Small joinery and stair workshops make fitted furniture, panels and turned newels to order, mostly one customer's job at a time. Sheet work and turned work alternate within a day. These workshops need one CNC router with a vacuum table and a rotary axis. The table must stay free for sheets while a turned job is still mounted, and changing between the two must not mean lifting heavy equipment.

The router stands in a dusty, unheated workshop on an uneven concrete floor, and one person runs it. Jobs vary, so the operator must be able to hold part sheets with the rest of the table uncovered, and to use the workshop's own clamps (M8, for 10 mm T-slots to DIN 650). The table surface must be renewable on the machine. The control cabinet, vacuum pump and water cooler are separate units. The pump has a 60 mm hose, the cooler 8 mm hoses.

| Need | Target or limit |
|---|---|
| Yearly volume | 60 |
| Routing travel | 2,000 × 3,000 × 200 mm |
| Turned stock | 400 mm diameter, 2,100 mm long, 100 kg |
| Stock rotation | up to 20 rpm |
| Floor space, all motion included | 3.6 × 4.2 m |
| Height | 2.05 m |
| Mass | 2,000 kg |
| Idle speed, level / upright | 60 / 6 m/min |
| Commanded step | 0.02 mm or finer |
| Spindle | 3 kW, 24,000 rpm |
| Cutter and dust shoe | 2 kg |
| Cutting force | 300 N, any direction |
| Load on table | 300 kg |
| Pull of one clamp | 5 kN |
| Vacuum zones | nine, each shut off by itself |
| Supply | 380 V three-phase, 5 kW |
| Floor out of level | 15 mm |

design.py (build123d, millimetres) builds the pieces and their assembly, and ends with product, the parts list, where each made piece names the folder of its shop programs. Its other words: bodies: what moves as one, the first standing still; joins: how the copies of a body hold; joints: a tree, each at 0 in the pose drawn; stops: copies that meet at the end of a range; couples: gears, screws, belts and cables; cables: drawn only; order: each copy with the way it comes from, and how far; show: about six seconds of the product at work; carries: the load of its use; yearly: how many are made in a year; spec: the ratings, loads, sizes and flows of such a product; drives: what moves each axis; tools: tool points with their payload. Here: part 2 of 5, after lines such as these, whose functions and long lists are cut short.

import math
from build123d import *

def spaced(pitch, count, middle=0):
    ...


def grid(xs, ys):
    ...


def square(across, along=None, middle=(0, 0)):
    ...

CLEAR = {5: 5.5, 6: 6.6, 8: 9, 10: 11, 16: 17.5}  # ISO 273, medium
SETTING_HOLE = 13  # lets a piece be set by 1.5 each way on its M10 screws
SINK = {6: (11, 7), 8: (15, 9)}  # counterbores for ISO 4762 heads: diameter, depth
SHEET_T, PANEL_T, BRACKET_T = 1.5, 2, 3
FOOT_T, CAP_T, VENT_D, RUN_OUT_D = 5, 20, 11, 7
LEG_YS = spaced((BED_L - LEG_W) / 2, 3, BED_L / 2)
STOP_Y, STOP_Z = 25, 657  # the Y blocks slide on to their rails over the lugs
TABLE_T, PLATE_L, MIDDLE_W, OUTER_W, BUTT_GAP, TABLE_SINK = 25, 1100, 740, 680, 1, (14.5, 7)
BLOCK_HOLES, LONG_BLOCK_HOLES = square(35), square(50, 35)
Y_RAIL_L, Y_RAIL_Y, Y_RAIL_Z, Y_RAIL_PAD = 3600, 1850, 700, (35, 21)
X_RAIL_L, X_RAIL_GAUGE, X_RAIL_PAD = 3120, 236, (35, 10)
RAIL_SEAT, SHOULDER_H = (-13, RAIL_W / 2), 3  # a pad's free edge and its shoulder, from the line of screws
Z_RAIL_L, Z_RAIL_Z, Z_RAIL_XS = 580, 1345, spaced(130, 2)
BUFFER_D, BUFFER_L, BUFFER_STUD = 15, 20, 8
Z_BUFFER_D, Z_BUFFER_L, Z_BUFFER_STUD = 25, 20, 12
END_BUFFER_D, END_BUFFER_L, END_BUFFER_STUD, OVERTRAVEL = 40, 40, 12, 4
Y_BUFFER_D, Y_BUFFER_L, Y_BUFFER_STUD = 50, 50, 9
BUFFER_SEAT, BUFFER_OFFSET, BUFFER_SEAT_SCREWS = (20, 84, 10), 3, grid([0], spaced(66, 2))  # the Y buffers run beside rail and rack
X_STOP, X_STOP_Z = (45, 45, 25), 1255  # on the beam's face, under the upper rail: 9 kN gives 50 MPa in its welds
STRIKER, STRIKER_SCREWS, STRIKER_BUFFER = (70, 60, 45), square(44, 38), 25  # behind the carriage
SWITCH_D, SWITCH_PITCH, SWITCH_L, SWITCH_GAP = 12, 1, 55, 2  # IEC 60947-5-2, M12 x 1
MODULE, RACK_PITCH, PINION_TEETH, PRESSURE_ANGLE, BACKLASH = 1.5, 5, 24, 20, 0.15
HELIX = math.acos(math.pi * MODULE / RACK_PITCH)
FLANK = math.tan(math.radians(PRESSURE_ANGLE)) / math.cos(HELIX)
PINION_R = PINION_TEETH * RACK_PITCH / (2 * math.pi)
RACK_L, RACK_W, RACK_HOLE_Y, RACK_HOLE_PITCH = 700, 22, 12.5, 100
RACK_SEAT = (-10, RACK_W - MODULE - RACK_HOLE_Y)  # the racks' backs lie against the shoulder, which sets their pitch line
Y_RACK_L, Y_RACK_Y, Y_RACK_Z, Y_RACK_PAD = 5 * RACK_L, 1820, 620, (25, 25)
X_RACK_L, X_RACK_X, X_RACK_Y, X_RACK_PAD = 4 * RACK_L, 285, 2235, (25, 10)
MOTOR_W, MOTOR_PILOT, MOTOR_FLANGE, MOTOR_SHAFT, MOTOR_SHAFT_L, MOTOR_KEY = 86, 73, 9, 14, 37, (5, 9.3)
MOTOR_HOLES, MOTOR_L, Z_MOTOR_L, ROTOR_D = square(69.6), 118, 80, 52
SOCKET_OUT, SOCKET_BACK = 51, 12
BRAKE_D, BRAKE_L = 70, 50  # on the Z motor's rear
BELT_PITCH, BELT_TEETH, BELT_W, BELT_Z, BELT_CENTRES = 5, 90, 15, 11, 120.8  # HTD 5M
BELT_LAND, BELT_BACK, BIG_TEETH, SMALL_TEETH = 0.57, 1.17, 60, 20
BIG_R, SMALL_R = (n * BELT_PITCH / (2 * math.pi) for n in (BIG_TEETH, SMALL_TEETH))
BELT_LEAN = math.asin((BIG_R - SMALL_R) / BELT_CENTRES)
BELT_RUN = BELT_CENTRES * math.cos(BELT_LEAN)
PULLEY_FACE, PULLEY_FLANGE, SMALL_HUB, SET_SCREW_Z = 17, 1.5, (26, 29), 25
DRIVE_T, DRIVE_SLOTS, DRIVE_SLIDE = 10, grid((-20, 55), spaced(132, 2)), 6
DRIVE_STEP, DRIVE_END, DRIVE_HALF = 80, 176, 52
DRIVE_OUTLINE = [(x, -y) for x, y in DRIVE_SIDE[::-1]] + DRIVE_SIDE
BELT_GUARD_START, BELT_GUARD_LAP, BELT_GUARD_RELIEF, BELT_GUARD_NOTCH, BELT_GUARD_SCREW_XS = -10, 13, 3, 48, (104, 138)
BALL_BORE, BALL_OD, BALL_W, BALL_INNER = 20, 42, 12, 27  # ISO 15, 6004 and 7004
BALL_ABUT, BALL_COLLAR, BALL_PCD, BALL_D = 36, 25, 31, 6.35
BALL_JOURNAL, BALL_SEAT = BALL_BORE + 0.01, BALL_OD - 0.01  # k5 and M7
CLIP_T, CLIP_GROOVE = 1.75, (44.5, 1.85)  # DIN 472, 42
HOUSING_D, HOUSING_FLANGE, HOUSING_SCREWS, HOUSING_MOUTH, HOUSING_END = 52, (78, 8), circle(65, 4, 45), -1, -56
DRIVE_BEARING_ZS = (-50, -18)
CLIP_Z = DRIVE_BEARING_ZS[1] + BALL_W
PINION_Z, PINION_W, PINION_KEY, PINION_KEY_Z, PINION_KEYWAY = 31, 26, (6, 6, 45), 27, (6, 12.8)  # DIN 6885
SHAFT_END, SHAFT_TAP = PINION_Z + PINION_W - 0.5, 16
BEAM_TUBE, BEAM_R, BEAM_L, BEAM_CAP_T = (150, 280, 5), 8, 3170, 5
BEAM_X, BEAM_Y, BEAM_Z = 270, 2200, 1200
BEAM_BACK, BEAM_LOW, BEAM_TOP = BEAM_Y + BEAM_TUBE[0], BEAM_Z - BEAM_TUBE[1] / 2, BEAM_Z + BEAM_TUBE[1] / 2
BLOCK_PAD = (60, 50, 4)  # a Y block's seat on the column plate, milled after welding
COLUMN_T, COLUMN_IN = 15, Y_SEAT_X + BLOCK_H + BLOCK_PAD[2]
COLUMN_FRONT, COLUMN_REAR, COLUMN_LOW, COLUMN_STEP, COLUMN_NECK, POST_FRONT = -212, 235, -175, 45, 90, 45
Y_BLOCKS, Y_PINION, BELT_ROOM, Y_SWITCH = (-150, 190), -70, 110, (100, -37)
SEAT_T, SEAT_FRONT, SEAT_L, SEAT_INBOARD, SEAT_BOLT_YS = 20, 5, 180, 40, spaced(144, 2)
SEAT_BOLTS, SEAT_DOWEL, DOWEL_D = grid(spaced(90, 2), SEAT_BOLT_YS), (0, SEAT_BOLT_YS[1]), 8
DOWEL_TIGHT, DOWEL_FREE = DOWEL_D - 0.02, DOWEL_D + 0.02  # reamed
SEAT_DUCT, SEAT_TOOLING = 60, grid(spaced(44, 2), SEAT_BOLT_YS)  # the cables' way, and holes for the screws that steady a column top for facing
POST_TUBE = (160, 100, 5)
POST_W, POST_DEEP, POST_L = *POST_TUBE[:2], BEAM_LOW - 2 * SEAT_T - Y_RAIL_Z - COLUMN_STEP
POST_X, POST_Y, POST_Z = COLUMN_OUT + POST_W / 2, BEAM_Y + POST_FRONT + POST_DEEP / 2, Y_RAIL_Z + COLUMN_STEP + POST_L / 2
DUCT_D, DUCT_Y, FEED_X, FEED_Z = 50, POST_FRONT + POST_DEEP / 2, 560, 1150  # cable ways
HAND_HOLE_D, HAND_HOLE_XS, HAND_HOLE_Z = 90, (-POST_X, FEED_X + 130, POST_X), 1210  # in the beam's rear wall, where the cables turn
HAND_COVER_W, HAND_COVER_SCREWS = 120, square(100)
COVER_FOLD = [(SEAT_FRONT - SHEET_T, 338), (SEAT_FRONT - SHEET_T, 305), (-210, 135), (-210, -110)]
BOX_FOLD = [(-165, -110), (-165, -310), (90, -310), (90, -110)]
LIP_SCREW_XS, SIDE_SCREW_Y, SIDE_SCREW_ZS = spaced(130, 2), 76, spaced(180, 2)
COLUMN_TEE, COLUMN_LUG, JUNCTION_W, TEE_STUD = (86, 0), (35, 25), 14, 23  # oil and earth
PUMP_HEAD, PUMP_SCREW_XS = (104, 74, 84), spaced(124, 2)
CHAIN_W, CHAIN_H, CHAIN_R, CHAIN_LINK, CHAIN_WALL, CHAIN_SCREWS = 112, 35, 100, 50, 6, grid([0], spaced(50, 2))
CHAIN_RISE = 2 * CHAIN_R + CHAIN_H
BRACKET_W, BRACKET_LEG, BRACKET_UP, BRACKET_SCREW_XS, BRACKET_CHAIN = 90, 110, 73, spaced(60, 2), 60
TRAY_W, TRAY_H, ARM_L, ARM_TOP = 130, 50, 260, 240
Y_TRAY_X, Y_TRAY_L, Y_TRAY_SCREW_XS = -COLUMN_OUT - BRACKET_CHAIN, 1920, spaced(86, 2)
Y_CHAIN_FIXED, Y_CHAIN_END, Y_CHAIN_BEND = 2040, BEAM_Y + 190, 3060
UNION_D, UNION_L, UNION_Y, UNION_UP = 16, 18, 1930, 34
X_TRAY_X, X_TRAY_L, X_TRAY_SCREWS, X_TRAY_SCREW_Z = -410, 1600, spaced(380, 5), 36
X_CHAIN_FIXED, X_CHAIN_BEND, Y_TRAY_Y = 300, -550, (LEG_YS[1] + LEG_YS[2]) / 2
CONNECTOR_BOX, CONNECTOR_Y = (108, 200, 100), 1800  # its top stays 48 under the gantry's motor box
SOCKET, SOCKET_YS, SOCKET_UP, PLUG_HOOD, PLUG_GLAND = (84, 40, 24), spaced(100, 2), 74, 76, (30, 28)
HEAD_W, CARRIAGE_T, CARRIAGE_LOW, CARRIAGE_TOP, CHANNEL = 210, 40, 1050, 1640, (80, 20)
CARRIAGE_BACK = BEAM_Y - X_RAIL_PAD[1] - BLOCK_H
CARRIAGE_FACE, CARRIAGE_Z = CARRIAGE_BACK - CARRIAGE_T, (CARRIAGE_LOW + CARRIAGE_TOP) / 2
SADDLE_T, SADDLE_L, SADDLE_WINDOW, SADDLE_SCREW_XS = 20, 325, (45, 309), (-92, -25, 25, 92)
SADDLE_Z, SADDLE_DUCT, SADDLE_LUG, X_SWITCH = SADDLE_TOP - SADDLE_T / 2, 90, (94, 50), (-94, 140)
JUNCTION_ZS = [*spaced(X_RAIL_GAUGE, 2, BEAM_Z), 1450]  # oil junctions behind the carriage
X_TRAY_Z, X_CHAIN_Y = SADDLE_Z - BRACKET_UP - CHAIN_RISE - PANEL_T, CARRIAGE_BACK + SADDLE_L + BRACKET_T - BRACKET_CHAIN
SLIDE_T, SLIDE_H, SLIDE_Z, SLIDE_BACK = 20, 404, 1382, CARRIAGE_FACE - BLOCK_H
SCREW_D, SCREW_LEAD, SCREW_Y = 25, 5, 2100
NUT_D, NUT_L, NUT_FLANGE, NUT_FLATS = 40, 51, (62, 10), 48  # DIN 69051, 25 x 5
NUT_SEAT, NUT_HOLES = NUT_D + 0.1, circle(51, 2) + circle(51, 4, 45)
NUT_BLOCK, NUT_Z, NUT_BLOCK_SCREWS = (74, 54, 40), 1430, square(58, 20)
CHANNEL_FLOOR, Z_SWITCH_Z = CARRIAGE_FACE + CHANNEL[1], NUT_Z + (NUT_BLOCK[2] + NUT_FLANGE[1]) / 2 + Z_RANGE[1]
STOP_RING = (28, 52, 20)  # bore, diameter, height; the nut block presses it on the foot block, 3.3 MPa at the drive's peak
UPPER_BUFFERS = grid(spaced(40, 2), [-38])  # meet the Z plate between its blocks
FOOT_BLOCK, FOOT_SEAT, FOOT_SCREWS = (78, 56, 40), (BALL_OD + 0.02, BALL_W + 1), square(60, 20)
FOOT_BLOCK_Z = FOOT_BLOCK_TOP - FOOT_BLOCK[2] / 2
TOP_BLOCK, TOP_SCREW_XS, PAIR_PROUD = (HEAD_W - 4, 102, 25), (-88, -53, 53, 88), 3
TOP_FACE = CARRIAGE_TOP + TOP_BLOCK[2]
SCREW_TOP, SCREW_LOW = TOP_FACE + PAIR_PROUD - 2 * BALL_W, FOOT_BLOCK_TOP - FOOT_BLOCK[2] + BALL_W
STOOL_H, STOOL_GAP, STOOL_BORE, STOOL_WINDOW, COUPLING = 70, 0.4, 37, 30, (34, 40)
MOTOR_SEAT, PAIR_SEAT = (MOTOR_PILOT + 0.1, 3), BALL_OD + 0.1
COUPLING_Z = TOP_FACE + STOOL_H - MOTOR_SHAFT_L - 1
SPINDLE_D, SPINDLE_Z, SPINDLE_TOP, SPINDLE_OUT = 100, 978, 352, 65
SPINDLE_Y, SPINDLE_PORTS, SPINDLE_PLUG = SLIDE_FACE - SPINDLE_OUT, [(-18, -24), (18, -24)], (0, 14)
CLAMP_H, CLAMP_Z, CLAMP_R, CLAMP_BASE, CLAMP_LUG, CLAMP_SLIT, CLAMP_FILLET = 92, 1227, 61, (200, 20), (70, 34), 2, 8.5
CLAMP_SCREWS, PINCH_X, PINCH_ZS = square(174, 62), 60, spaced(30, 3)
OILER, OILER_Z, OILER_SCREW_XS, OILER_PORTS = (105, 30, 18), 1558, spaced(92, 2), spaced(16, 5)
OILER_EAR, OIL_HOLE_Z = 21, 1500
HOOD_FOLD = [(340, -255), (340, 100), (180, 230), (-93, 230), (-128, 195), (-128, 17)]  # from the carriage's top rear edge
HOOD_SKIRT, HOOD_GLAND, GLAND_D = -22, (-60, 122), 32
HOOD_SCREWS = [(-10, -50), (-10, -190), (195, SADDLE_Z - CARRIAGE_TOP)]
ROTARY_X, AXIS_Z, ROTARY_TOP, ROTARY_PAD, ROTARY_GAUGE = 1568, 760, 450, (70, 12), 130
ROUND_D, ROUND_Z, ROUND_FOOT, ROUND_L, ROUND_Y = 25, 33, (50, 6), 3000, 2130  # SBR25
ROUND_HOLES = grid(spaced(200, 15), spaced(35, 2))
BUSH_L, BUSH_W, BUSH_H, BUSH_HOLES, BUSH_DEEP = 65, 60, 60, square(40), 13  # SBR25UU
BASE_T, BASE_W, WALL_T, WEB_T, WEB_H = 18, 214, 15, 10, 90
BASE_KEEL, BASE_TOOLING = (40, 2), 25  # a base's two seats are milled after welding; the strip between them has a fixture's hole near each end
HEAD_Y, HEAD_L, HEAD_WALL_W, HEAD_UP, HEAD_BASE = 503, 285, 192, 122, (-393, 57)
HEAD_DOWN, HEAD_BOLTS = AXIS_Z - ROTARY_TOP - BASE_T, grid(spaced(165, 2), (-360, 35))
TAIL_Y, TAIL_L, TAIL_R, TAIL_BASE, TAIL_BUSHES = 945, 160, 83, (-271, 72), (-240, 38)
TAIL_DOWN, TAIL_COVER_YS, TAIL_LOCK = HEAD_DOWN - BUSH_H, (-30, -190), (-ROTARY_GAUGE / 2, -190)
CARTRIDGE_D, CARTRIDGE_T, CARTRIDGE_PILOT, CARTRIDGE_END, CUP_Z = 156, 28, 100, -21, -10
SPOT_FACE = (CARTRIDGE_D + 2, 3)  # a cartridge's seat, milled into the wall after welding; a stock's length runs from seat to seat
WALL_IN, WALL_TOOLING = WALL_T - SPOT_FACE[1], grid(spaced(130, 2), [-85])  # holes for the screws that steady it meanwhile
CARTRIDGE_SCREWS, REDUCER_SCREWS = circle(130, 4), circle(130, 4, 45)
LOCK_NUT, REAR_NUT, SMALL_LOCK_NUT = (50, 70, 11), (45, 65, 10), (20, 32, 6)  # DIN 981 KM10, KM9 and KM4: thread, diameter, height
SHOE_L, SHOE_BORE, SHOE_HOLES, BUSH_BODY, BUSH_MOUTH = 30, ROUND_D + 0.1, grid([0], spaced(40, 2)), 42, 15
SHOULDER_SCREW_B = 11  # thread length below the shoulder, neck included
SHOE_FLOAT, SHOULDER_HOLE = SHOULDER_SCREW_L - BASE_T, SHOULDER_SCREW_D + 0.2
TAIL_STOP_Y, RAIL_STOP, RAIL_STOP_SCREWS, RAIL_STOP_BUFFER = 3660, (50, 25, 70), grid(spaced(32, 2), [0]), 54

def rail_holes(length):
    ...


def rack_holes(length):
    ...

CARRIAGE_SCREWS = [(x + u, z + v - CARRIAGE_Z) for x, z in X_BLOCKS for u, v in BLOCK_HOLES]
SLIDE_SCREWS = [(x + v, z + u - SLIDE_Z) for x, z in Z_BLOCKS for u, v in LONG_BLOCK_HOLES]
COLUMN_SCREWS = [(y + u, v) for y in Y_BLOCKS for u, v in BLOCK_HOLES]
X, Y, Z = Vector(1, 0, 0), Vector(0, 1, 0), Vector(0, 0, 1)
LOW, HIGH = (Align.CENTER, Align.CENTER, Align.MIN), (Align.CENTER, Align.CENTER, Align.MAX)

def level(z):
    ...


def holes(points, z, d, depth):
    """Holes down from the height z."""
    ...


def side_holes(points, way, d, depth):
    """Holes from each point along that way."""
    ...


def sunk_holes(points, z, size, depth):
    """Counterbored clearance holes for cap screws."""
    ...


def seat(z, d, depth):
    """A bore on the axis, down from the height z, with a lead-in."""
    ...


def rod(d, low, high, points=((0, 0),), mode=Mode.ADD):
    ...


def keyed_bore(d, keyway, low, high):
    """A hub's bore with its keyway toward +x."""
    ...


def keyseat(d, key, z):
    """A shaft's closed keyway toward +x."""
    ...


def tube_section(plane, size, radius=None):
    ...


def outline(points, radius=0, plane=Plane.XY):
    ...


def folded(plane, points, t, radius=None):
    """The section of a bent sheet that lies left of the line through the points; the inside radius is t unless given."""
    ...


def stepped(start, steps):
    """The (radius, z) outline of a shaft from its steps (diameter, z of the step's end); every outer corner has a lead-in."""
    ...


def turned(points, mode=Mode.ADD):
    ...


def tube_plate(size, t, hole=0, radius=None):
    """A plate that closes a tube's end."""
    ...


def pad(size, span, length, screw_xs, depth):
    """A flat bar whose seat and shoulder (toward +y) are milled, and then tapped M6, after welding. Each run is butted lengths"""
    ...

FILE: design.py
def make_pinion():
    base = PINION_R / math.hypot(1, FLANK)

    def involute(radius):
        roll = math.sqrt(max((radius / base) ** 2 - 1, 0))
        return roll - math.atan(roll)

    twist = PINION_W * math.tan(HELIX) / PINION_R
    radii = [PINION_R + MODULE * k for k in (-1.25, -0.8, -0.3, 0.3, 1)]
    flank = [(r, math.pi / 2 / PINION_TEETH + involute(PINION_R) - involute(r)) for r in radii]
    tooth = [(r, -a) for r, a in flank] + flank[::-1]
    polar = [(r, a + twist / 2 + 2 * math.pi * k / PINION_TEETH) for k in range(PINION_TEETH) for r, a in tooth]
    with BuildPart() as pinion:
        teeth = outline([(r * math.cos(a), r * math.sin(a)) for r, a in polar]).face()
        add(Solid.extrude_linear_with_rotation(teeth, (0, 0, 0), (0, 0, PINION_W), -math.degrees(twist)))
        keyed_bore(BALL_BORE, PINION_KEYWAY, 0, PINION_W)
    return pinion.part


def stepper_case(length):
    """The flange's face lies on z = 0, the body below it; the socket points to -y."""
    with BuildPart() as case:
        Box(MOTOR_W, MOTOR_W, length, align=HIGH)
        chamfer(case.edges().filter_by(Axis.Z), 4)
        with BuildSketch(level(-MOTOR_FLANGE)):  # room for the screws and their driver
            with Locations(*square(MOTOR_W)):
                RectangleRounded(31, 31, 7)
        extrude(amount=-length, mode=Mode.SUBTRACT)
        rod(MOTOR_PILOT, 0, 2)
        with Locations(Plane((0, -MOTOR_W / 2, SOCKET_BACK - length), z_dir=-Y)):
            Cylinder(8, SOCKET_OUT - MOTOR_W / 2, align=LOW)
        holes(MOTOR_HOLES, 0, 6.5, MOTOR_FLANGE)
        rod(ROTOR_D + 0.6, 19 - length, -14, mode=Mode.SUBTRACT)
        rod(MOTOR_SHAFT + 0.1, 5 - length, 2, mode=Mode.SUBTRACT)
    return case.part


def stepper_rotor(length):
    with BuildPart() as rotor:
        turned(stepped(5.2 - length, [(MOTOR_SHAFT, 19.2 - length), (ROTOR_D, -14.2), (MOTOR_SHAFT, MOTOR_SHAFT_L)]))
        with Locations((MOTOR_SHAFT / 2 - 0.5, 0, MOTOR_SHAFT_L - 1)):
            Box(MOTOR_KEY[0], MOTOR_KEY[0], 24, align=HIGH)
    return rotor.part


def make_stepper_stator():
    return stepper_case(MOTOR_L)


def make_stepper_rotor():
    return stepper_rotor(MOTOR_L)


def make_z_stepper_stator():  # with the envelope of its brake, whose socket points the same way
    with BuildPart() as case:
        add(stepper_case(Z_MOTOR_L))
        rod(BRAKE_D, -Z_MOTOR_L - BRAKE_L, -Z_MOTOR_L)
        with Locations(Plane((0, 0, -Z_MOTOR_L - BRAKE_L / 2), z_dir=-Y)):
            Cylinder(6, SOCKET_OUT, align=LOW)
    return case.part


def make_z_stepper_rotor():
    return stepper_rotor(Z_MOTOR_L)


def make_drive_plate():
    with BuildPart() as plate:
        with BuildSketch(level(-DRIVE_T)):
            add(outline(DRIVE_OUTLINE, 6))
            with Locations(*DRIVE_SLOTS):  # these set the mesh
                SlotCenterToCenter(DRIVE_SLIDE, CLEAR[8], mode=Mode.SUBTRACT)
            with Locations((BELT_CENTRES, 0)):  # these tighten the belt
                SlotCenterToCenter(DRIVE_SLIDE, MOTOR_PILOT + 0.4, mode=Mode.SUBTRACT)
                with Locations(*MOTOR_HOLES):
                    SlotCenterToCenter(DRIVE_SLIDE, 7.2, mode=Mode.SUBTRACT)
        extrude(amount=DRIVE_T)
        holes([(0, 0)], 0, HOUSING_D, DRIVE_T)
        holes(HOUSING_SCREWS, 0, 5, DRIVE_T)
        for side in (-1, 1):
            side_holes([(x, side * DRIVE_HALF, -DRIVE_T / 2) for x in BELT_GUARD_SCREW_XS], Y * -side, 5, 12)
    return plate.part


def make_belt_guard():  # a pan over belt and pulleys
    length, corner = DRIVE_END - BELT_GUARD_START, (Align.MIN, Align.CENTER, Align.MAX)
    with BuildPart() as guard:
        for t, mode in ((SHEET_T, Mode.ADD), (0, Mode.SUBTRACT)):  # its outside, less its inside
            with BuildPart(mode=mode) as sides, Locations((BELT_GUARD_START, 0, PINION_Z + t)):
                Box(length - BELT_GUARD_RELIEF, 2 * (DRIVE_HALF + t), PINION_Z + BELT_GUARD_LAP + t, align=corner)
                fillet(sides.edges().filter_by(Axis.X).group_by(Axis.Z)[-1], SHEET_T + t)
            with BuildPart(mode=mode) as end, Locations((BELT_GUARD_START, 0, PINION_Z + t)):
                Box(length + BUTT_GAP + t, 2 * (DRIVE_HALF - BELT_GUARD_RELIEF), PINION_Z + t, align=corner)
                fillet(end.edges().filter_by(Axis.Y).group_by(Axis.Z)[-1].sort_by(Axis.X)[-1], SHEET_T + t)
        with Locations((DRIVE_STEP + 10, 0, 1)):  # clears the plate's wide part
            Box(DRIVE_END, BELT_ROOM, PINION_Z, align=(Align.MAX, Align.CENTER, Align.MAX), mode=Mode.SUBTRACT)
        with BuildSketch(level(PINION_Z)):  # the pinion stands through it
            SlotCenterPoint((BELT_GUARD_START, 0), (0, 0), BELT_GUARD_NOTCH)
        extrude(amount=SHEET_T, mode=Mode.SUBTRACT)
        for side in (-1, 1):
            side_holes([(x, side * DRIVE_HALF, -DRIVE_T / 2) for x in BELT_GUARD_SCREW_XS], Y * side, CLEAR[5], SHEET_T)
    return guard.part


HOUSING_PROFILE = stepped(HOUSING_END, [(HOUSING_D, -DRIVE_T - HOUSING_FLANGE[1]), (HOUSING_FLANGE[0], -DRIVE_T), (HOUSING_D - 0.04, HOUSING_MOUTH)])


def make_bearing_housing():
    with BuildPart() as housing:
        turned(HOUSING_PROFILE)
        seat(HOUSING_MOUTH, BALL_SEAT, HOUSING_MOUTH - DRIVE_BEARING_ZS[0])
        holes([(0, 0)], 0, BALL_ABUT, -HOUSING_END)
        rod(CLIP_GROOVE[0], CLIP_Z, CLIP_Z + CLIP_GROOVE[1], mode=Mode.SUBTRACT)
        holes(HOUSING_SCREWS, -DRIVE_T, CLEAR[5], HOUSING_FLANGE[1])
    return housing.part


PINION_SHAFT_PROFILE = stepped(DRIVE_BEARING_ZS[0] - 1,
                               [(BALL_JOURNAL, DRIVE_BEARING_ZS[0] + BALL_W), (BALL_COLLAR, DRIVE_BEARING_ZS[1]), (BALL_JOURNAL, SHAFT_END)])


def make_pinion_shaft():
    with BuildPart() as shaft:
        turned(PINION_SHAFT_PROFILE)
        keyseat(BALL_BORE, PINION_KEY, PINION_KEY_Z)
        holes([(0, 0)], SHAFT_END, 6, SHAFT_TAP)
    return shaft.part


def pulley_wheel(teeth, radius, first):
    """The flanged wheel of an HTD 5M pulley; its first groove lies at that angle."""
    with BuildSketch(level(BELT_Z)) as section:
        Circle(radius - BELT_LAND)
        with PolarLocations(radius - BELT_LAND, teeth, math.degrees(first)):
            SlotOverall(4.3, 3.2, mode=Mode.SUBTRACT)
    extrude(section.sketch, amount=PULLEY_FACE / 2, both=True)
    for z in spaced(PULLEY_FACE + PULLEY_FLANGE, 2, BELT_Z):
        rod(round(2 * radius + 4), z - PULLEY_FLANGE / 2, z + PULLEY_FLANGE / 2)


def make_large_pulley():
    with BuildPart() as pulley:
        pulley_wheel(BIG_TEETH, BIG_R, math.pi / 2 - BELT_LEAN + BELT_PITCH / 2 / BIG_R)
        rod(BALL_INNER - 1, CLIP_Z, BELT_Z)  # bears on the inner ring
        rod(BALL_ABUT - 2, BELT_Z, PINION_Z)
        keyed_bore(BALL_BORE, PINION_KEYWAY, CLIP_Z, PINION_Z)
    return pulley.part


def make_small_pulley():
    with BuildPart() as pulley:
        pulley_wheel(SMALL_TEETH, SMALL_R, math.pi / 2 - BELT_LEAN + (BELT_RUN - BELT_PITCH / 2) / SMALL_R)
        rod(SMALL_HUB[0], BELT_Z, SMALL_HUB[1])
        keyed_bore(MOTOR_SHAFT, MOTOR_KEY, 0, SMALL_HUB[1])
        side_holes([(0, 0, SET_SCREW_Z)], Y, 4, SMALL_HUB[0])
    return pulley.part


def belt_point(along, out):
    """The point that lies so far along the belt from the top of the large pulley, and so far outside its pitch line."""
    normal = math.pi / 2 - BELT_LEAN
    for middle, radius, run, wrap in ((0, BIG_R, BELT_RUN, 0), (BELT_CENTRES, SMALL_R, 0, 2 * normal),
                                      (BELT_CENTRES, SMALL_R, BELT_RUN, 0), (0, BIG_R, 0, 2 * math.pi)):
        if along < run + radius * wrap:
            angle, ahead = (normal, along) if run else (normal - along / radius, 0)
            return middle + (radius + out) * math.cos(angle) + ahead * math.sin(angle), (radius + out) * math.sin(angle) - ahead * math.cos(angle)
        along, normal = along - run - radius * wrap, normal - wrap


def make_timing_belt():
    tooth = [(-1.45, 0), (-1.1, 1.6), (1.1, 1.6), (1.45, 0)]
    inside = [belt_point((k + 0.5) * BELT_PITCH + u, 0.04 - BELT_LAND - deep) for k in range(BELT_TEETH) for u, deep in tooth]
    (x0, y0), (x1, y1) = belt_point(0, BELT_BACK), belt_point(BELT_RUN, BELT_BACK)
    with BuildPart() as belt:
        with BuildSketch():
            with BuildLine():
                Line((x1, y1), (x0, y0))
                ThreePointArc((x0, y0), (-BIG_R - BELT_BACK, 0), (x0, -y0))
                Line((x0, -y0), (x1, -y1))
                ThreePointArc((x1, -y1), (BELT_CENTRES + SMALL_R + BELT_BACK, 0), (x1, y1))
            make_face()
            Polygon(*inside[::-1], align=None, mode=Mode.SUBTRACT)
        extrude(amount=BELT_W / 2, both=True)
    return belt.part


def plain_ring(bore, outside, width):
    with BuildPart() as ring:
        rod(outside, 0, width)
        holes([(0, 0)], width, bore, width)
    return ring.part


def make_bearing_inner_ring():  # with the envelope of its balls
    with BuildPart() as ring:
        add(plain_ring(BALL_BORE, BALL_INNER, BALL_W))
        with Locations((0, 0, BALL_W / 2)):
            Torus(BALL_PCD / 2, BALL_D / 2)
    return ring.part


def make_bearing_outer_ring():
    with BuildPart() as ring:
        add(plain_ring(BALL_INNER + 0.2, BALL_OD, BALL_W))
        with Locations((0, 0, BALL_W / 2)):
            Torus(BALL_PCD / 2, BALL_D / 2 + 0.1, mode=Mode.SUBTRACT)
    return ring.part


def make_circlip():
    with BuildPart() as clip:
        add(plain_ring(BALL_ABUT + 1, CLIP_GROOVE[0], CLIP_T))
        with Locations((BALL_OD / 2, 0, 0)):
            Box(10, 8, CLIP_T, align=LOW, mode=Mode.SUBTRACT)
    return clip.part


def parallel_key(key):
    """DIN 6885 A; it stands along z on the plane x = 0."""
    with BuildPart() as bar:
        with BuildSketch(Plane.YZ):
            SlotOverall(key[2], key[0], rotation=90)
        extrude(amount=key[1])
    return bar.part


def make_pinion_key():
    return parallel_key(PINION_KEY)


def make_end_washer():
    return plain_ring(6.4, 25, 1.5)


def make_washer(d):
    return plain_ring(*{6: (6.4, 12, 1.6), 8: (8.4, 16, 1.6), 10: (10.5, 20, 2)}[d])  # ISO 7089


def make_buffer():
    with BuildPart() as buffer:
        turned(stepped(-BUFFER_STUD, [(5, 0), (BUFFER_D, BUFFER_L)]))
    return buffer.part


def make_end_buffer():
    with BuildPart() as buffer:
        turned(stepped(-END_BUFFER_STUD, [(8, 0), (END_BUFFER_D, END_BUFFER_L)]))
    return buffer.part


def make_y_buffer():
    with BuildPart() as buffer:
        turned(stepped(-Y_BUFFER_STUD, [(10, 0), (Y_BUFFER_D, Y_BUFFER_L)]))
    return buffer.part


def make_z_buffer():
    with BuildPart() as buffer:
        turned(stepped(-Z_BUFFER_STUD, [(6, 0), (Z_BUFFER_D, Z_BUFFER_L)]))
    return buffer.part


def make_buffer_seat():  # lies on a column plate's edge, with x toward the bed
    width, height, t = BUFFER_SEAT
    with BuildPart() as plate:
        with BuildSketch():
            RectangleRounded(width, height, 2)
            with Locations((BUFFER_OFFSET, 0)):
                Circle(Y_BUFFER_D / 2)
        extrude(amount=t)
        holes([(BUFFER_OFFSET, 0)], t, 10, t)
        holes(BUFFER_SEAT_SCREWS, t, CLEAR[6], t)
    return plate.part


def make_x_stop():
    with BuildPart() as stop:
        Box(*X_STOP, align=LOW)
    return stop.part


def make_striker():  # carries both X buffers
    width, height, _ = STRIKER
    with BuildPart() as striker:
        Box(*STRIKER, align=LOW)
        side_holes([(x, y, 0) for x, y in STRIKER_SCREWS], Z, 8, 20)
        for side in (-1, 1):
            side_holes([(side * width / 2, 0, STRIKER_BUFFER)], X * -side, 8, END_BUFFER_STUD + 5)
        side_holes([(0, height / 2, JUNCTION_W / 2)], -Y, CLEAR[6], height)  # way for the oil tube
    return striker.part


def oil_fitting(d, stud):
    with BuildPart() as fitting:
        Box(JUNCTION_W, JUNCTION_W, JUNCTION_W, align=LOW)
        rod(d, -stud, 0)
    return fitting.part


def make_oil_tee():
    return oil_fitting(8, TEE_STUD)


def make_oil_junction():
    return oil_fitting(6, 8)


def make_home_switch():
    """The sensing face lies on z = 0, the plug at the far end."""
    with BuildPart() as switch:
        turned(stepped(0, [(SWITCH_D, SWITCH_L - 5), (9, SWITCH_L)]))
    return switch.part


def make_switch_nut():
    return hex_nut(SWITCH_D, 17, 4)


# ---------------------------------------------------------------- gantry
def make_column_plate():
    notch, top = spaced(BELT_ROOM, 2, Y_PINION), COLUMN_STEP + POST_L - SEAT_T / 2
    corners = [(COLUMN_FRONT, COLUMN_NECK), (COLUMN_FRONT, -85), (notch[0] - 36, COLUMN_LOW), (notch[0], COLUMN_LOW), (notch[0], -COLUMN_STEP),
               (notch[1], -COLUMN_STEP), (notch[1], COLUMN_LOW), (COLUMN_REAR, COLUMN_LOW), (COLUMN_REAR, COLUMN_STEP),
               (POST_FRONT + POST_DEEP, top), (POST_FRONT, top), (POST_FRONT, COLUMN_NECK)]
    with BuildPart() as plate:
        extrude(outline(corners, 8), amount=COLUMN_T)
        holes(COLUMN_SCREWS, COLUMN_T, CLEAR[6], COLUMN_T)
        holes([(Y_PINION + y, Y_RACK_Z - PINION_R - Y_RAIL_Z - x) for x, y in DRIVE_SLOTS], COLUMN_T, 8, COLUMN_T)
        holes([(Y_CHAIN_END - BEAM_Y + y, ARM_TOP + PANEL_T + CHAIN_RISE + BRACKET_UP - Y_RAIL_Z) for y in BRACKET_SCREW_XS], COLUMN_T, 6, COLUMN_T)
        for point, d in ((Y_SWITCH, SWITCH_D), (COLUMN_TEE, 8), (COLUMN_LUG, 5)):
            holes([point], COLUMN_T, d, COLUMN_T)
        for edge, way in ((COLUMN_FRONT, X), (COLUMN_REAR, -X)):
            side_holes([(edge, STOP_Z - Y_RAIL_Z + z, COLUMN_T / 2) for _, z in BUFFER_SEAT_SCREWS], way, 6, 19)
    return plate.part


def make_block_pad():
    with BuildPart() as plate:
        Box(*BLOCK_PAD, align=LOW)
        holes(BLOCK_HOLES, BLOCK_PAD[2], CLEAR[6], BLOCK_PAD[2])
    return plate.part


def make_column_post():
    with BuildPart() as post:
        extrude(tube_section(Plane.XY, POST_TUBE), amount=POST_L / 2, both=True)
        side_holes([(POST_W / 2, BEAM_Y + SIDE_SCREW_Y - POST_Y, z) for z in SIDE_SCREW_ZS], -X, 5, POST_TUBE[2])
        side_holes([(x, POST_DEEP / 2, 0) for x in PUMP_SCREW_XS], -Y, 5, POST_TUBE[2])
    return post.part


def seat_plate(bolt_hole, dowel_hole):
    """About the post's middle; -x is toward the bed."""
    with BuildPart() as plate:
        with BuildSketch():
            with Locations((-SEAT_INBOARD / 2, 0)):
                RectangleRounded(POST_W + SEAT_INBOARD, SEAT_L, 2)
        extrude(amount=SEAT_T)
        holes(SEAT_BOLTS, SEAT_T, bolt_hole, SEAT_T)
        holes([SEAT_DOWEL], SEAT_T, dowel_hole, SEAT_T)
        holes([(0, 0)], SEAT_T, SEAT_DUCT, SEAT_T)
    return plate.part


def make_column_top():
    with BuildPart() as plate:
        add(seat_plate(SETTING_HOLE, DOWEL_TIGHT))
        holes(SEAT_TOOLING, SEAT_T, CLEAR[6], SEAT_T)
        for end in (-1, 1):
            side_holes([(x, end * SEAT_L / 2, SEAT_T / 2) for x in LIP_SCREW_XS], Y * -end, 5, 13)
    return plate.part


def make_beam_foot():
    return seat_plate(10, DOWEL_FREE)


def make_dowel():
    with BuildPart() as dowel:
        turned(stepped(0, [(DOWEL_D, 30)]))
    return dowel.part


def make_gantry_beam():
    depth, height, wall = BEAM_TUBE
    with BuildPart() as beam:
        extrude(tube_section(Plane.YZ, BEAM_TUBE, BEAM_R), amount=BEAM_L / 2, both=True)
        side_holes([(x - BEAM_X, DUCT_Y - depth / 2, -height / 2) for x in (-POST_X, POST_X)], Z, DUCT_D, wall)
        side_holes([(FEED_X - BEAM_X, depth / 2, FEED_Z - BEAM_Z)], -Y, DUCT_D, wall)
        for x in HAND_HOLE_XS:
            for points, d in (([(0, 0)], HAND_HOLE_D), (HAND_COVER_SCREWS, 5)):
                side_holes([(x - BEAM_X + u, depth / 2, HAND_HOLE_Z - BEAM_Z + v) for u, v in points], -Y, d, wall)
        side_holes([(X_TRAY_X + x - BEAM_X, depth / 2, X_TRAY_Z + X_TRAY_SCREW_Z - BEAM_Z) for x in X_TRAY_SCREWS], -Y, 5, wall)
        # room for the taps under the pads
        side_holes([(x, -depth / 2, z) for x, z in grid(rail_holes(X_RAIL_L), spaced(X_RAIL_GAUGE, 2))], Y, RUN_OUT_D, wall)
        holes([(X_RACK_X - BEAM_X + x, X_RACK_Y - RACK_HOLE_Y - BEAM_Y - depth / 2) for x in rack_holes(X_RACK_L)], height / 2, RUN_OUT_D, wall)
    return beam.part


def make_hand_cover():
    with BuildPart() as cover:
        with BuildSketch():
            RectangleRounded(HAND_COVER_W, HAND_COVER_W, 10)
        extrude(amount=PANEL_T)
        holes(HAND_COVER_SCREWS, PANEL_T, CLEAR[5], PANEL_T)
    return cover.part


def make_grommet():
    r, wall = DUCT_D / 2, BEAM_TUBE[2] / 2
    half = [(r, wall), (r + 4, wall), (r + 4, wall + 2), (r - 4, wall + 2)]
    with BuildPart() as grommet:
        turned(half + [(x, -z) for x, z in half[::-1]])
    return grommet.part


def make_gantry_cap():
    return tube_plate(BEAM_TUBE, BEAM_CAP_T, radius=BEAM_R)


def make_x_rail_pad():
    return pad(X_RAIL_PAD, RAIL_SEAT, X_RAIL_L / 2, rail_holes(X_RAIL_L / 2), X_RAIL_PAD[1])


def make_x_rack_pad():
    return pad(X_RACK_PAD, RACK_SEAT, RACK_L, rack_holes(RACK_L), X_RACK_PAD[1])


def make_column_cover():
    with BuildPart() as cover:
        extrude(folded(Plane.YZ, COVER_FOLD, SHEET_T), amount=POST_W / 2, both=True)
        side_holes([(x, SEAT_FRONT, COLUMN_STEP + POST_L + SEAT_T / 2) for x in LIP_SCREW_XS], -Y, CLEAR[5], SHEET_T)
    return cover.part


def make_motor_box():
    with BuildPart() as box:
        extrude(folded(Plane.YZ, BOX_FOLD, SHEET_T), amount=POST_W / 2, both=True)
    return box.part


def make_cover_side():
    with BuildPart() as side:
        extrude(outline([*COVER_FOLD, *BOX_FOLD[:3], (BOX_FOLD[3][0], COVER_FOLD[0][1])], 2 * SHEET_T), amount=SHEET_T)
        holes([(SIDE_SCREW_Y, POST_Z - Y_RAIL_Z + z) for z in SIDE_SCREW_ZS], SHEET_T, CLEAR[5], SHEET_T)
    return side.part


def make_cover_cheek():
    low, high, rear = COLUMN_NECK + 2, COLUMN_STEP + POST_L - 2, POST_FRONT - 2
    with BuildPart() as cheek:
        extrude(outline([(COVER_FOLD[0][0], high), *COVER_FOLD[1:3], (COVER_FOLD[2][0], low), (rear, low), (rear, high)], 2 * SHEET_T), amount=SHEET_T)
    return cheek.part


def make_oil_pump():
    """Its bracket lies on z = 0; y is up."""
    with BuildPart() as pump:
        Box(144, 30, 3, align=LOW)
        with BuildSketch(Plane.XZ.offset(100)):
            with Locations((0, 42)):
                RectangleRounded(96, 78, 14)
        extrude(amount=-85)  # tank
        with Locations((0, 22, 0)):
            Box(*PUMP_HEAD, align=LOW)  # motor and timer
        holes(grid(PUMP_SCREW_XS, [0]), 3, CLEAR[5], 3)
    return pump.part


# ---------------------------------------------------------------- energy chains
def chain_tray(length, lip):
    with BuildPart() as tray:
        fold = [(-TRAY_W / 2, TRAY_H), (-TRAY_W / 2, 0), (TRAY_W / 2, 0), (TRAY_W / 2, lip)]
        extrude(folded(Plane.YZ, fold, PANEL_T), amount=length / 2, both=True)
    return tray.part


def make_y_tray():
    with BuildPart() as tray:
        add(chain_tray(Y_TRAY_L, TRAY_H))
        holes([(Y_CHAIN_FIXED - Y_TRAY_Y, y) for _, y in CHAIN_SCREWS], PANEL_T, CLEAR[5], PANEL_T)
        holes(grid(spaced(LEG_YS[2] - LEG_YS[1], 2), Y_TRAY_SCREW_XS), PANEL_T, CLEAR[5], PANEL_T)
        side_holes([(UNION_Y - Y_TRAY_Y, -TRAY_W / 2, UNION_UP)], Y, UNION_D + 0.5, TRAY_W)
    return tray.part


def make_x_tray():
    with BuildPart() as tray:
        add(chain_tray(X_TRAY_L, TRAY_H / 2))
        holes([(X_CHAIN_FIXED - X_TRAY_X, X_CHAIN_Y - BEAM_BACK - TRAY_W / 2 + y) for _, y in CHAIN_SCREWS], PANEL_T, CLEAR[5], PANEL_T)
        side_holes([(x, -TRAY_W / 2, X_TRAY_SCREW_Z) for x in X_TRAY_SCREWS], Y, CLEAR[6], PANEL_T)  # oversize on its long row of M5 screws
    return tray.part


def make_chain_bracket():
    with BuildPart() as bracket:
        extrude(folded(Plane.YZ, [(0, BRACKET_UP + 10), (0, 0), (BRACKET_LEG, 0)], BRACKET_T), amount=BRACKET_W / 2, both=True)
        side_holes([(x, 0, BRACKET_UP) for x in BRACKET_SCREW_XS], Y, CLEAR[6], BRACKET_T)
        holes([(x, BRACKET_CHAIN + y) for x, y in CHAIN_SCREWS], BRACKET_T, CLEAR[5], BRACKET_T)
    return bracket.part


def energy_chain(lower, upper):
    """From the fixed end's screws along +x, round the bend and back to the moving end's."""
    half, end = CHAIN_LINK / 2, lower - upper
    with BuildLine() as path:
        Line((0, CHAIN_H / 2), (lower, CHAIN_H / 2))
        CenterArc((lower, CHAIN_RISE / 2), CHAIN_R, -90, 180)
        Line((lower, CHAIN_RISE - CHAIN_H / 2), (end, CHAIN_RISE - CHAIN_H / 2))
    line = path.wire()
    count = round(line.length / CHAIN_LINK)
    links = [Location(line @ (k / count), math.degrees(math.atan2((line % (k / count)).Y, (line % (k / count)).X))) for k in range(1, count)]
    with BuildPart() as chain:
        with BuildSketch(Plane.XZ.offset(-CHAIN_W / 2), Plane.XZ.offset(CHAIN_W / 2 - CHAIN_WALL)):  # side plates
            with Locations((lower, CHAIN_RISE / 2)):
                Circle(CHAIN_RISE / 2)
                Circle(CHAIN_RISE / 2 - CHAIN_H, mode=Mode.SUBTRACT)
                Rectangle(CHAIN_RISE, 2 * CHAIN_RISE, align=(Align.MAX, Align.CENTER), mode=Mode.SUBTRACT)
            for start, z in ((0, 0), (end, 2 * CHAIN_R)):
                with Locations((start - half, z)):
                    Rectangle(lower - start + half, CHAIN_H, align=(Align.MIN, Align.MIN))
            with Locations(*links):
                Circle(7, mode=Mode.SUBTRACT)
        extrude(amount=CHAIN_WALL)
        with BuildSketch(Plane.XZ):  # cross bars and end plates
            with Locations(*links), Locations(*grid([0], spaced(CHAIN_H - 5, 2))):
                Rectangle(16, 3)
            with Locations((0, 4), (end, CHAIN_RISE - 4)):
                Rectangle(CHAIN_LINK, 8)
        extrude(amount=CHAIN_W / 2 - CHAIN_WALL, both=True)
        holes(CHAIN_SCREWS, 8, 5, 8)
        holes([(end + x, y) for x, y in CHAIN_SCREWS], CHAIN_RISE, 5, 8)
    return chain.part


def chain_half(lower, upper, keep):
    with BuildPart() as half:
        add(energy_chain(lower, upper))
        split(bisect_by=level(CHAIN_RISE / 2 + (0.1 if keep == Keep.TOP else -0.1)), keep=keep)
    return half.part


Y_CHAIN_RUNS, X_CHAIN_RUNS = (Y_CHAIN_BEND - Y_CHAIN_FIXED, Y_CHAIN_BEND - Y_CHAIN_END), (X_CHAIN_FIXED - X_CHAIN_BEND, -X_CHAIN_BEND)


def make_y_chain_lower_run():
    return chain_half(*Y_CHAIN_RUNS, Keep.BOTTOM)


def make_y_chain_upper_run():
    return chain_half(*Y_CHAIN_RUNS, Keep.TOP)


def make_x_chain_lower_run():
    return chain_half(*X_CHAIN_RUNS, Keep.BOTTOM)


def make_x_chain_upper_run():
    return chain_half(*X_CHAIN_RUNS, Keep.TOP)


def make_water_union():
    with BuildPart() as union:
        with BuildSketch():
            RegularPolygon(9.5, 6, major_radius=False)
        extrude(amount=5)
        rod(UNION_D, -UNION_L, 0)
        rod(14, 0, UNION_L)
        holes([(0, 0)], UNION_L, 6, 2 * UNION_L)
    return union.part


def make_union_nut():
    return hex_nut(UNION_D, 19, 5)


def make_connector_box():
    """Two keyed sockets look toward -x, away from the gantry's path."""
    width, length, height = CONNECTOR_BOX
    screws = grid(Y_TRAY_SCREW_XS, [LEG_YS[1] - CONNECTOR_Y])
    with BuildPart() as box:
        with BuildSketch():
            RectangleRounded(width, length, 6)
        extrude(amount=height)
        holes(screws, height, 14, height - 6)
        holes(screws, 6, CLEAR[5], 6)
        with BuildSketch(Plane.YZ.offset(-width / 2)):
            with Locations(*grid(SOCKET_YS, [SOCKET_UP])):
                RectangleRounded(*SOCKET[:2], 5)
                RectangleRounded(SOCKET[0] - 8, SOCKET[1] - 8, 2, mode=Mode.SUBTRACT)
        extrude(amount=-SOCKET[2])
    return box.part


def make_cabinet_plug():
    """It sits on the socket's rim at z = 0; its lead leaves by the gland toward -y, to the floor."""
    width, height, deep = SOCKET
    with BuildPart() as plug:
        with BuildSketch():
            RectangleRounded(width, height, 5)
        extrude(amount=PLUG_HOOD)
        with BuildSketch():
            RectangleRounded(width - 8.4, height - 8.4, 2)
        extrude(amount=2 - deep)
        with Locations(Plane((0, -height / 2, PLUG_HOOD - PLUG_GLAND[0]), z_dir=-Y)):
            Cylinder(PLUG_GLAND[0] / 2, PLUG_GLAND[1], align=LOW)
    return plug.part

# ---------------------------------------------------------------- head
def make_carriage():
    """It lies on its back; y is up."""
    height = CARRIAGE_TOP - CARRIAGE_LOW
    with BuildPart() as carriage:
        Box(HEAD_W, height, CARRIAGE_T, align=LOW)
        with Locations((0, 0, CARRIAGE_T)):  # the ball screw's channel
            Box(CHANNEL[0], height, CHANNEL[1], align=HIGH, mode=Mode.SUBTRACT)
        sunk_holes(CARRIAGE_SCREWS, CARRIAGE_T, 6, CARRIAGE_T)
        holes([(x, Z_RAIL_Z - CARRIAGE_Z + y) for x, y in grid(Z_RAIL_XS, rail_holes(Z_RAIL_L))], CARRIAGE_T, 6, 17)
        for x in SADDLE_SCREW_XS:
            sunk_holes([(x, SADDLE_Z - CARRIAGE_Z)], carriage_thickness(x), 8, carriage_thickness(x))
        holes([(x, FOOT_BLOCK_Z - CARRIAGE_Z + z) for x, z in FOOT_SCREWS], carriage_thickness(0), 6, 15)
        sunk_holes([(x, X_STOP_Z - CARRIAGE_Z + z) for x, z in STRIKER_SCREWS], carriage_thickness(0), 8, carriage_thickness(0))
        holes([(0, Z_SWITCH_Z - CARRIAGE_Z)], carriage_thickness(0), SWITCH_D, carriage_thickness(0))
        side_holes([(0, z - CARRIAGE_Z, 0) for z in JUNCTION_ZS], Z, 6, 12)
        side_holes([(x, height / 2, CARRIAGE_T / 2) for x in TOP_SCREW_XS], -Y, 8, 20)
        for side in (-1, 1):
            side_holes([(side * HEAD_W / 2, height / 2 + z, -y) for y, z in HOOD_SCREWS[:2]], X * -side, 5, 13)
    return carriage.part


def carriage_thickness(x):
    return CARRIAGE_T - CHANNEL[1] * (abs(x) < CHANNEL[0] / 2)


def make_saddle():  # carries the X belt unit
    with BuildPart() as saddle:
        with BuildSketch():
            plate = Rectangle(HEAD_W, SADDLE_L, align=(Align.CENTER, Align.MIN))
            fillet(plate.vertices().group_by(Axis.Y)[-1], 2)
            with Locations((0, SADDLE_WINDOW[0])):
                RectangleRounded(BELT_ROOM, SADDLE_WINDOW[1] - SADDLE_WINDOW[0], 12, align=(Align.CENTER, Align.MIN), mode=Mode.SUBTRACT)
            with Locations((0, SADDLE_WINDOW[1])):  # the cables' way up
                RectangleRounded(SADDLE_DUCT, SADDLE_DUCT, 5, align=(Align.MIN, Align.MAX), mode=Mode.SUBTRACT)
        extrude(amount=SADDLE_T)
        holes([(y, X_RACK_Y + PINION_R - CARRIAGE_BACK + x) for x, y in DRIVE_SLOTS], SADDLE_T, 8, SADDLE_T)
        holes([X_SWITCH], SADDLE_T, SWITCH_D, SADDLE_T)
        holes([SADDLE_LUG], SADDLE_T, 5, 14)
        holes([(0, JUNCTION_W / 2)], SADDLE_T, CLEAR[6], SADDLE_T)  # way for the oil tube
        side_holes([(x, 0, SADDLE_T / 2) for x in SADDLE_SCREW_XS], Y, 8, 20)
        side_holes([(x, SADDLE_L, SADDLE_T / 2) for x in BRACKET_SCREW_XS], -Y, 6, SADDLE_L - SADDLE_WINDOW[1])
        for side in (-1, 1):
            side_holes([(side * HEAD_W / 2, HOOD_SCREWS[2][0], SADDLE_T / 2)], X * -side, 5, 13)
    return saddle.part


def make_top_block():  # holds the ball screw's fixed bearing
    width, depth, t = TOP_BLOCK
    with BuildPart() as block:
        with Locations((0, CARRIAGE_BACK - SCREW_Y - depth / 2, 0)):
            Box(width, depth, t, align=LOW)
        seat(t, BALL_SEAT, 2 * BALL_W - PAIR_PROUD)
        holes([(0, 0)], t, BALL_ABUT, t)
        holes(grid(TOP_SCREW_XS, [CARRIAGE_BACK - CARRIAGE_T / 2 - SCREW_Y]), t, CLEAR[8], t)
        holes(MOTOR_HOLES, t, 6, 16)
        side_holes([(x, y, 0) for x, y in UPPER_BUFFERS], Z, 6, Z_BUFFER_STUD + 4)
    return block.part


def make_motor_stool():  # stands on the fixed bearing's outer rings, clear of the top block, so that its screws clamp them
    with BuildPart() as stool:
        with BuildSketch(level(STOOL_GAP)):
            RectangleRounded(MOTOR_W, MOTOR_W, 5)
        extrude(amount=STOOL_H - STOOL_GAP)
        holes([(0, 0)], STOOL_H, STOOL_BORE, STOOL_H)
        seat(STOOL_H, *MOTOR_SEAT)
        holes([(0, 0)], PAIR_PROUD, PAIR_SEAT, PAIR_PROUD)
        holes(MOTOR_HOLES, STOOL_H, CLEAR[6], STOOL_H)
        side_holes([(0, -MOTOR_W / 2, COUPLING_Z - TOP_FACE)], Y, STOOL_WINDOW, MOTOR_W / 2)  # the way to the coupling's screws
    return stool.part


def make_foot_block():  # fitted seat down: the ball screw's lower bearing floats in it, and the stop ring lies on top
    width, depth, t = FOOT_BLOCK
    back = CHANNEL_FLOOR - SCREW_Y
    with BuildPart() as block:
        with Locations((0, back - depth / 2, 0)):
            Box(width, depth, t, align=LOW)
        seat(t, *FOOT_SEAT)
        holes([(0, 0)], t, STOP_RING[0], t)
        for d, deep in ((CLEAR[6], depth), SINK[6]):
            side_holes([(x, back - depth, t / 2 + z) for x, z in FOOT_SCREWS], Y, d, deep)
    return block.part


def make_stop_ring():
    return plain_ring(*STOP_RING)


def make_nut_block():
    width, depth, t = NUT_BLOCK
    with BuildPart() as block:
        with Locations((0, SLIDE_BACK - SCREW_Y + depth / 2, 0)):
            Box(width, depth, t)
        seat(t / 2, NUT_SEAT, t)
        holes(NUT_HOLES, t / 2, 6, 16)
        side_holes([(x, SLIDE_BACK - SCREW_Y, z) for x, z in NUT_BLOCK_SCREWS], Y, 6, 16)
    return block.part


SCREW_JOURNAL = 2 * BALL_W + SMALL_LOCK_NUT[2] + 2


def make_ball_screw():
    """The shoulder for the fixed bearing lies on z = 0."""
    low = SCREW_LOW - SCREW_TOP
    with BuildPart() as screw:
        turned(stepped(low - BALL_W - 3, [(BALL_JOURNAL, low), (SCREW_D, 0), (BALL_JOURNAL, SCREW_JOURNAL), (MOTOR_SHAFT, COUPLING_Z - SCREW_TOP - 1)]))
    return screw.part


def make_ball_nut():
    with BuildPart() as nut:
        with BuildSketch():
            Circle(NUT_FLANGE[0] / 2)
            Rectangle(NUT_FLANGE[0], NUT_FLATS, mode=Mode.INTERSECT)
        extrude(amount=NUT_FLANGE[1])
        rod(NUT_D, NUT_FLANGE[1] - NUT_L, 0)
        holes([(0, 0)], NUT_FLANGE[1], SCREW_D, NUT_L)
        holes(NUT_HOLES, NUT_FLANGE[1], CLEAR[6], NUT_FLANGE[1])
    return nut.part


def make_fixed_bearing_inner():
    return plain_ring(BALL_BORE, BALL_INNER, 2 * BALL_W)


def make_fixed_bearing_outer():
    return plain_ring(BALL_INNER + 0.2, BALL_OD, 2 * BALL_W)


def slotted_nut(size):
    thread, d, height = size
    with BuildPart() as nut:
        face = (thread + d) / 4
        turned([(thread / 2, 0), (face, 0), (d / 2, height / 4), (d / 2, height), (thread / 2, height)])
        with PolarLocations(d / 2, 4):
            Box(d / 12, d / 10, height, align=LOW, mode=Mode.SUBTRACT)
    return nut.part


def make_screw_lock_nut():
    return slotted_nut(SMALL_LOCK_NUT)


def make_coupling():
    d, length = COUPLING
    with BuildPart() as coupling:
        turned(stepped(-length / 2, [(d, -3), (d - 4, 3), (d, length / 2)]))
        holes([(0, 0)], 0, MOTOR_SHAFT, length / 2)
        keyed_bore(MOTOR_SHAFT, MOTOR_KEY, 0, length / 2)
        side_holes([(-10, -d / 2, z) for z in (-9, 9)], Y, 6, 8)  # sockets of its clamp screws
    return coupling.part


def make_z_plate():
    """It lies on its back; y is up."""
    with BuildPart() as plate:
        Box(HEAD_W, SLIDE_H, SLIDE_T, align=LOW)
        sunk_holes(SLIDE_SCREWS + [(x, NUT_Z - SLIDE_Z + z) for x, z in NUT_BLOCK_SCREWS], SLIDE_T, 6, SLIDE_T)
        holes([(x, CLAMP_Z - SLIDE_Z + z) for x, z in CLAMP_SCREWS], SLIDE_T, 8, SLIDE_T)
        holes(grid(OILER_SCREW_XS, [OILER_Z - OILER_EAR - SLIDE_Z]), SLIDE_T, 5, 14)
        holes(grid(OILER_PORTS, [OIL_HOLE_Z - SLIDE_Z]), SLIDE_T, CLEAR[6], SLIDE_T)  # ways for the oil tubes
    return plate.part


def clamp_section():
    (width, t), (lug_x, lug_y) = CLAMP_BASE, CLAMP_LUG
    with BuildSketch() as section:
        Circle(CLAMP_R)
        Polygon((-CLAMP_R, 0), (0, -lug_y), (lug_x, -lug_y), (lug_x, SPINDLE_OUT), (-CLAMP_R, SPINDLE_OUT), align=None)
        with Locations((0, SPINDLE_OUT - t / 2)):
            Rectangle(width, t)
        roots = [v for v in section.vertices() if abs(v.Y - SPINDLE_OUT + t) < 0.1 and abs(v.X) < width / 2 or abs(v.Y + lug_y) < 0.1 and v.X < lug_x - 1]
        fillet(roots, CLAMP_FILLET)
    return section.sketch


def make_spindle_clamp():
    t, (lug_x, lug_y) = CLAMP_BASE[1], CLAMP_LUG
    with BuildPart() as clamp:
        extrude(clamp_section(), amount=CLAMP_H / 2, both=True)
        seat(CLAMP_H / 2, SPINDLE_D, CLAMP_H)  # H7
        with Locations((lug_x / 2, 0, 0)):
            Box(lug_x, CLAMP_SLIT, CLAMP_H, mode=Mode.SUBTRACT)
        side_holes([(PINCH_X, -lug_y, z) for z in PINCH_ZS], Y, CLEAR[6], lug_y)
        side_holes([(PINCH_X, 0, z) for z in PINCH_ZS], Y, 6, 21)
        side_holes([(x, SPINDLE_OUT, z) for x, z in CLAMP_SCREWS], -Y, CLEAR[8], t)
    return clamp.part


def make_spindle_stator():
    """z = 0 is the collet nut's face."""
    r = SPINDLE_D / 2
    with BuildPart() as spindle:
        turned([(0, 52), (22, 52), (27, 57), (27, 68), (38, 76), (38, 86), (r, 98), (r, 118), (r - 1, 119), (r, 120),
                (r, SPINDLE_TOP - 32), (r - 1, SPINDLE_TOP - 31), (r, SPINDLE_TOP - 30), (r, SPINDLE_TOP - 2), (r - 2, SPINDLE_TOP), (0, SPINDLE_TOP)])
        rod(14, SPINDLE_TOP, SPINDLE_TOP + 30, SPINDLE_PORTS)  # water unions
        rod(26, SPINDLE_TOP, SPINDLE_TOP + 30, [SPINDLE_PLUG])  # four-pin plug
        rod(25.2, 50, SPINDLE_TOP - 40, mode=Mode.SUBTRACT)
        rod(46, 139.8, 270.2, mode=Mode.SUBTRACT)
    return spindle.part


def make_spindle_rotor():
    with BuildPart() as rotor:
        turned(stepped(10, [(25, 140), (45, 270), (25, SPINDLE_TOP - 41)]))
        holes([(0, 0)], 45, 13, 35)
    return rotor.part


def make_collet_nut():  # DIN 6499 ER20, M25 x 1.5, with its collet
    with BuildPart() as nut:
        turned([(0, 0), (13, 0), (17, 4), (17, 28), (15, 30), (0, 30)])
        with PolarLocations(17, 6):
            Box(4, 20, 14, align=LOW, mode=Mode.SUBTRACT)
        holes([(0, 0)], 30, 25, 20)
        holes([(0, 0)], 10, 6, 10)
    return nut.part


def make_oil_distributor():
    """It lies on its back; y is up."""
    width, height, t = OILER
    with BuildPart() as oiler:
        with BuildSketch():
            RectangleRounded(width, height, 8)
        extrude(amount=t)
        with BuildSketch():
            with Locations(*grid(OILER_SCREW_XS, [-OILER_EAR / 2])):
                SlotCenterToCenter(OILER_EAR, 11, rotation=90)
        extrude(amount=2)
        with Locations(*[Plane((x, 0, t / 2), z_dir=Y) for x in OILER_PORTS]):
            Cylinder(5, height + 20)  # outlets below, their metering screws above
        holes(grid(OILER_SCREW_XS, [-OILER_EAR]), 2, CLEAR[5], 2)
    return oiler.part


def make_hood():
    with BuildPart() as hood:
        extrude(folded(Plane.YZ, HOOD_FOLD, SHEET_T), amount=HEAD_W / 2, both=True)
    return hood.part


def make_right_hood_side():
    with BuildPart() as side:
        extrude(outline([*HOOD_FOLD, (HOOD_SKIRT, HOOD_FOLD[-1][1]), (HOOD_SKIRT, HOOD_FOLD[0][1])], 2 * SHEET_T), amount=SHEET_T)
        holes(HOOD_SCREWS, SHEET_T, CLEAR[5], SHEET_T)
    return side.part


def make_left_hood_side():
    with BuildPart() as side:
        add(make_right_hood_side())
        holes([HOOD_GLAND], SHEET_T, GLAND_D + 0.5, SHEET_T)
    return side.part


def make_conduit_gland():
    with BuildPart() as gland:
        turned(stepped(-11, [(GLAND_D, 0), (40, 6), (35, 20)]))
        holes([(0, 0)], 20, GLAND_D - 4, 31)
    return gland.part


def make_gland_nut():
    return hex_nut(GLAND_D, 40, 6)


# ---------------------------------------------------------------- rotary axis
def make_round_rail():
    (width, t), web = ROUND_FOOT, ROUND_Z - ROUND_D / 2 + 2
    half = [(width / 2, 0), (width / 2, t), (10, t), (4, web)]
    with BuildPart() as rail:
        with BuildSketch(Plane.YZ):
            Polygon(*half, *[(-y, z) for y, z in half[::-1]], align=None)
            with Locations((0, ROUND_Z)):
                Circle(ROUND_D / 2)
        extrude(amount=ROUND_L / 2, both=True)
        holes(ROUND_HOLES, t, CLEAR[6], t)
    return rail.part


def open_block(length, bore, screws, deep, drop=0):
    with BuildPart() as block:
        with BuildSketch(Plane.YZ):
            with Locations((0, BUSH_H - drop)):
                Rectangle(BUSH_W, BUSH_BODY - drop, align=(Align.CENTER, Align.MAX))
            with Locations((0, ROUND_Z)):
                Circle(bore / 2, mode=Mode.SUBTRACT)
                Rectangle(BUSH_MOUTH, ROUND_Z, align=(Align.CENTER, Align.MAX), mode=Mode.SUBTRACT)
        extrude(amount=length / 2, both=True)
        holes(screws, BUSH_H - drop, 6, deep)
    return block.part


def make_ball_bush():
    return open_block(BUSH_L, ROUND_D + 0.1, BUSH_HOLES, BUSH_DEEP)


def make_lock_shoe():
    """The lever screws into it and draws its hooks up under the rail. It floats on two shoulder screws, so the bushes take none of that force."""
    with BuildPart() as shoe:
        add(open_block(SHOE_L, SHOE_BORE, SHOE_HOLES, SHOULDER_SCREW_B + 4, SHOE_FLOAT))
        holes([(0, 0)], BUSH_H, 10, BUSH_H - ROUND_Z)
    return shoe.part


def make_rail_stop():
    with BuildPart() as stop:
        Box(*RAIL_STOP, align=LOW)
        holes(RAIL_STOP_SCREWS, RAIL_STOP[2], CLEAR[8], RAIL_STOP[2])
        side_holes([(0, -RAIL_STOP[1] / 2, RAIL_STOP_BUFFER)], Y, 5, 13)
    return stop.part


def base_tooling(span):
    return [(0, span[0] + BASE_TOOLING), (0, span[1] - BASE_TOOLING)]


def stock_base(span):
    """y runs along the axis, from the wall toward the chuck; the seats lie on z = 0."""
    with BuildPart() as base:
        with BuildSketch():
            with Locations((0, sum(span) / 2)):
                RectangleRounded(BASE_W, span[1] - span[0], 3)
        extrude(amount=BASE_T)
        with Locations((0, sum(span) / 2, 0)):
            Box(BASE_KEEL[0], span[1] - span[0], BASE_KEEL[1], align=HIGH)
        holes(base_tooling(span), BASE_T, CLEAR[6], BASE_T + BASE_KEEL[1])
    return base.part


def make_headstock_base():
    with BuildPart() as base:
        add(stock_base(HEAD_BASE))
        holes(HEAD_BOLTS, BASE_T, SETTING_HOLE, BASE_T)
    return base.part


TAIL_SCREWS = [(x + u, z + v) for x, z in grid(spaced(ROTARY_GAUGE, 2), TAIL_BUSHES) for u, v in BUSH_HOLES]
SHOE_SCREWS = [(TAIL_LOCK[0] + v, TAIL_LOCK[1]) for _, v in SHOE_HOLES]


def make_tailstock_base():
    with BuildPart() as base:
        add(stock_base(TAIL_BASE))
        holes(TAIL_SCREWS, BASE_T, CLEAR[6], BASE_T)
        holes(SHOE_SCREWS, BASE_T, SHOULDER_HOLE, BASE_T)
        holes([TAIL_LOCK], BASE_T, CLEAR[10], BASE_T)
    return base.part


def over_walls(length):
    return length + 2 * SPOT_FACE[1]


def wall_holes(half, cover_ys):
    holes([(0, 0)], SPOT_FACE[1], *SPOT_FACE)
    holes([(0, 0)], 0, CARTRIDGE_PILOT, WALL_IN)
    holes(CARTRIDGE_SCREWS, 0, 8, WALL_IN)
    holes(WALL_TOOLING, SPOT_FACE[1], CLEAR[6], WALL_T)
    for side in (-1, 1):
        side_holes([(side * half, y, WALL_T / 2 - WALL_IN) for y in cover_ys], X * -side, 5, 12)
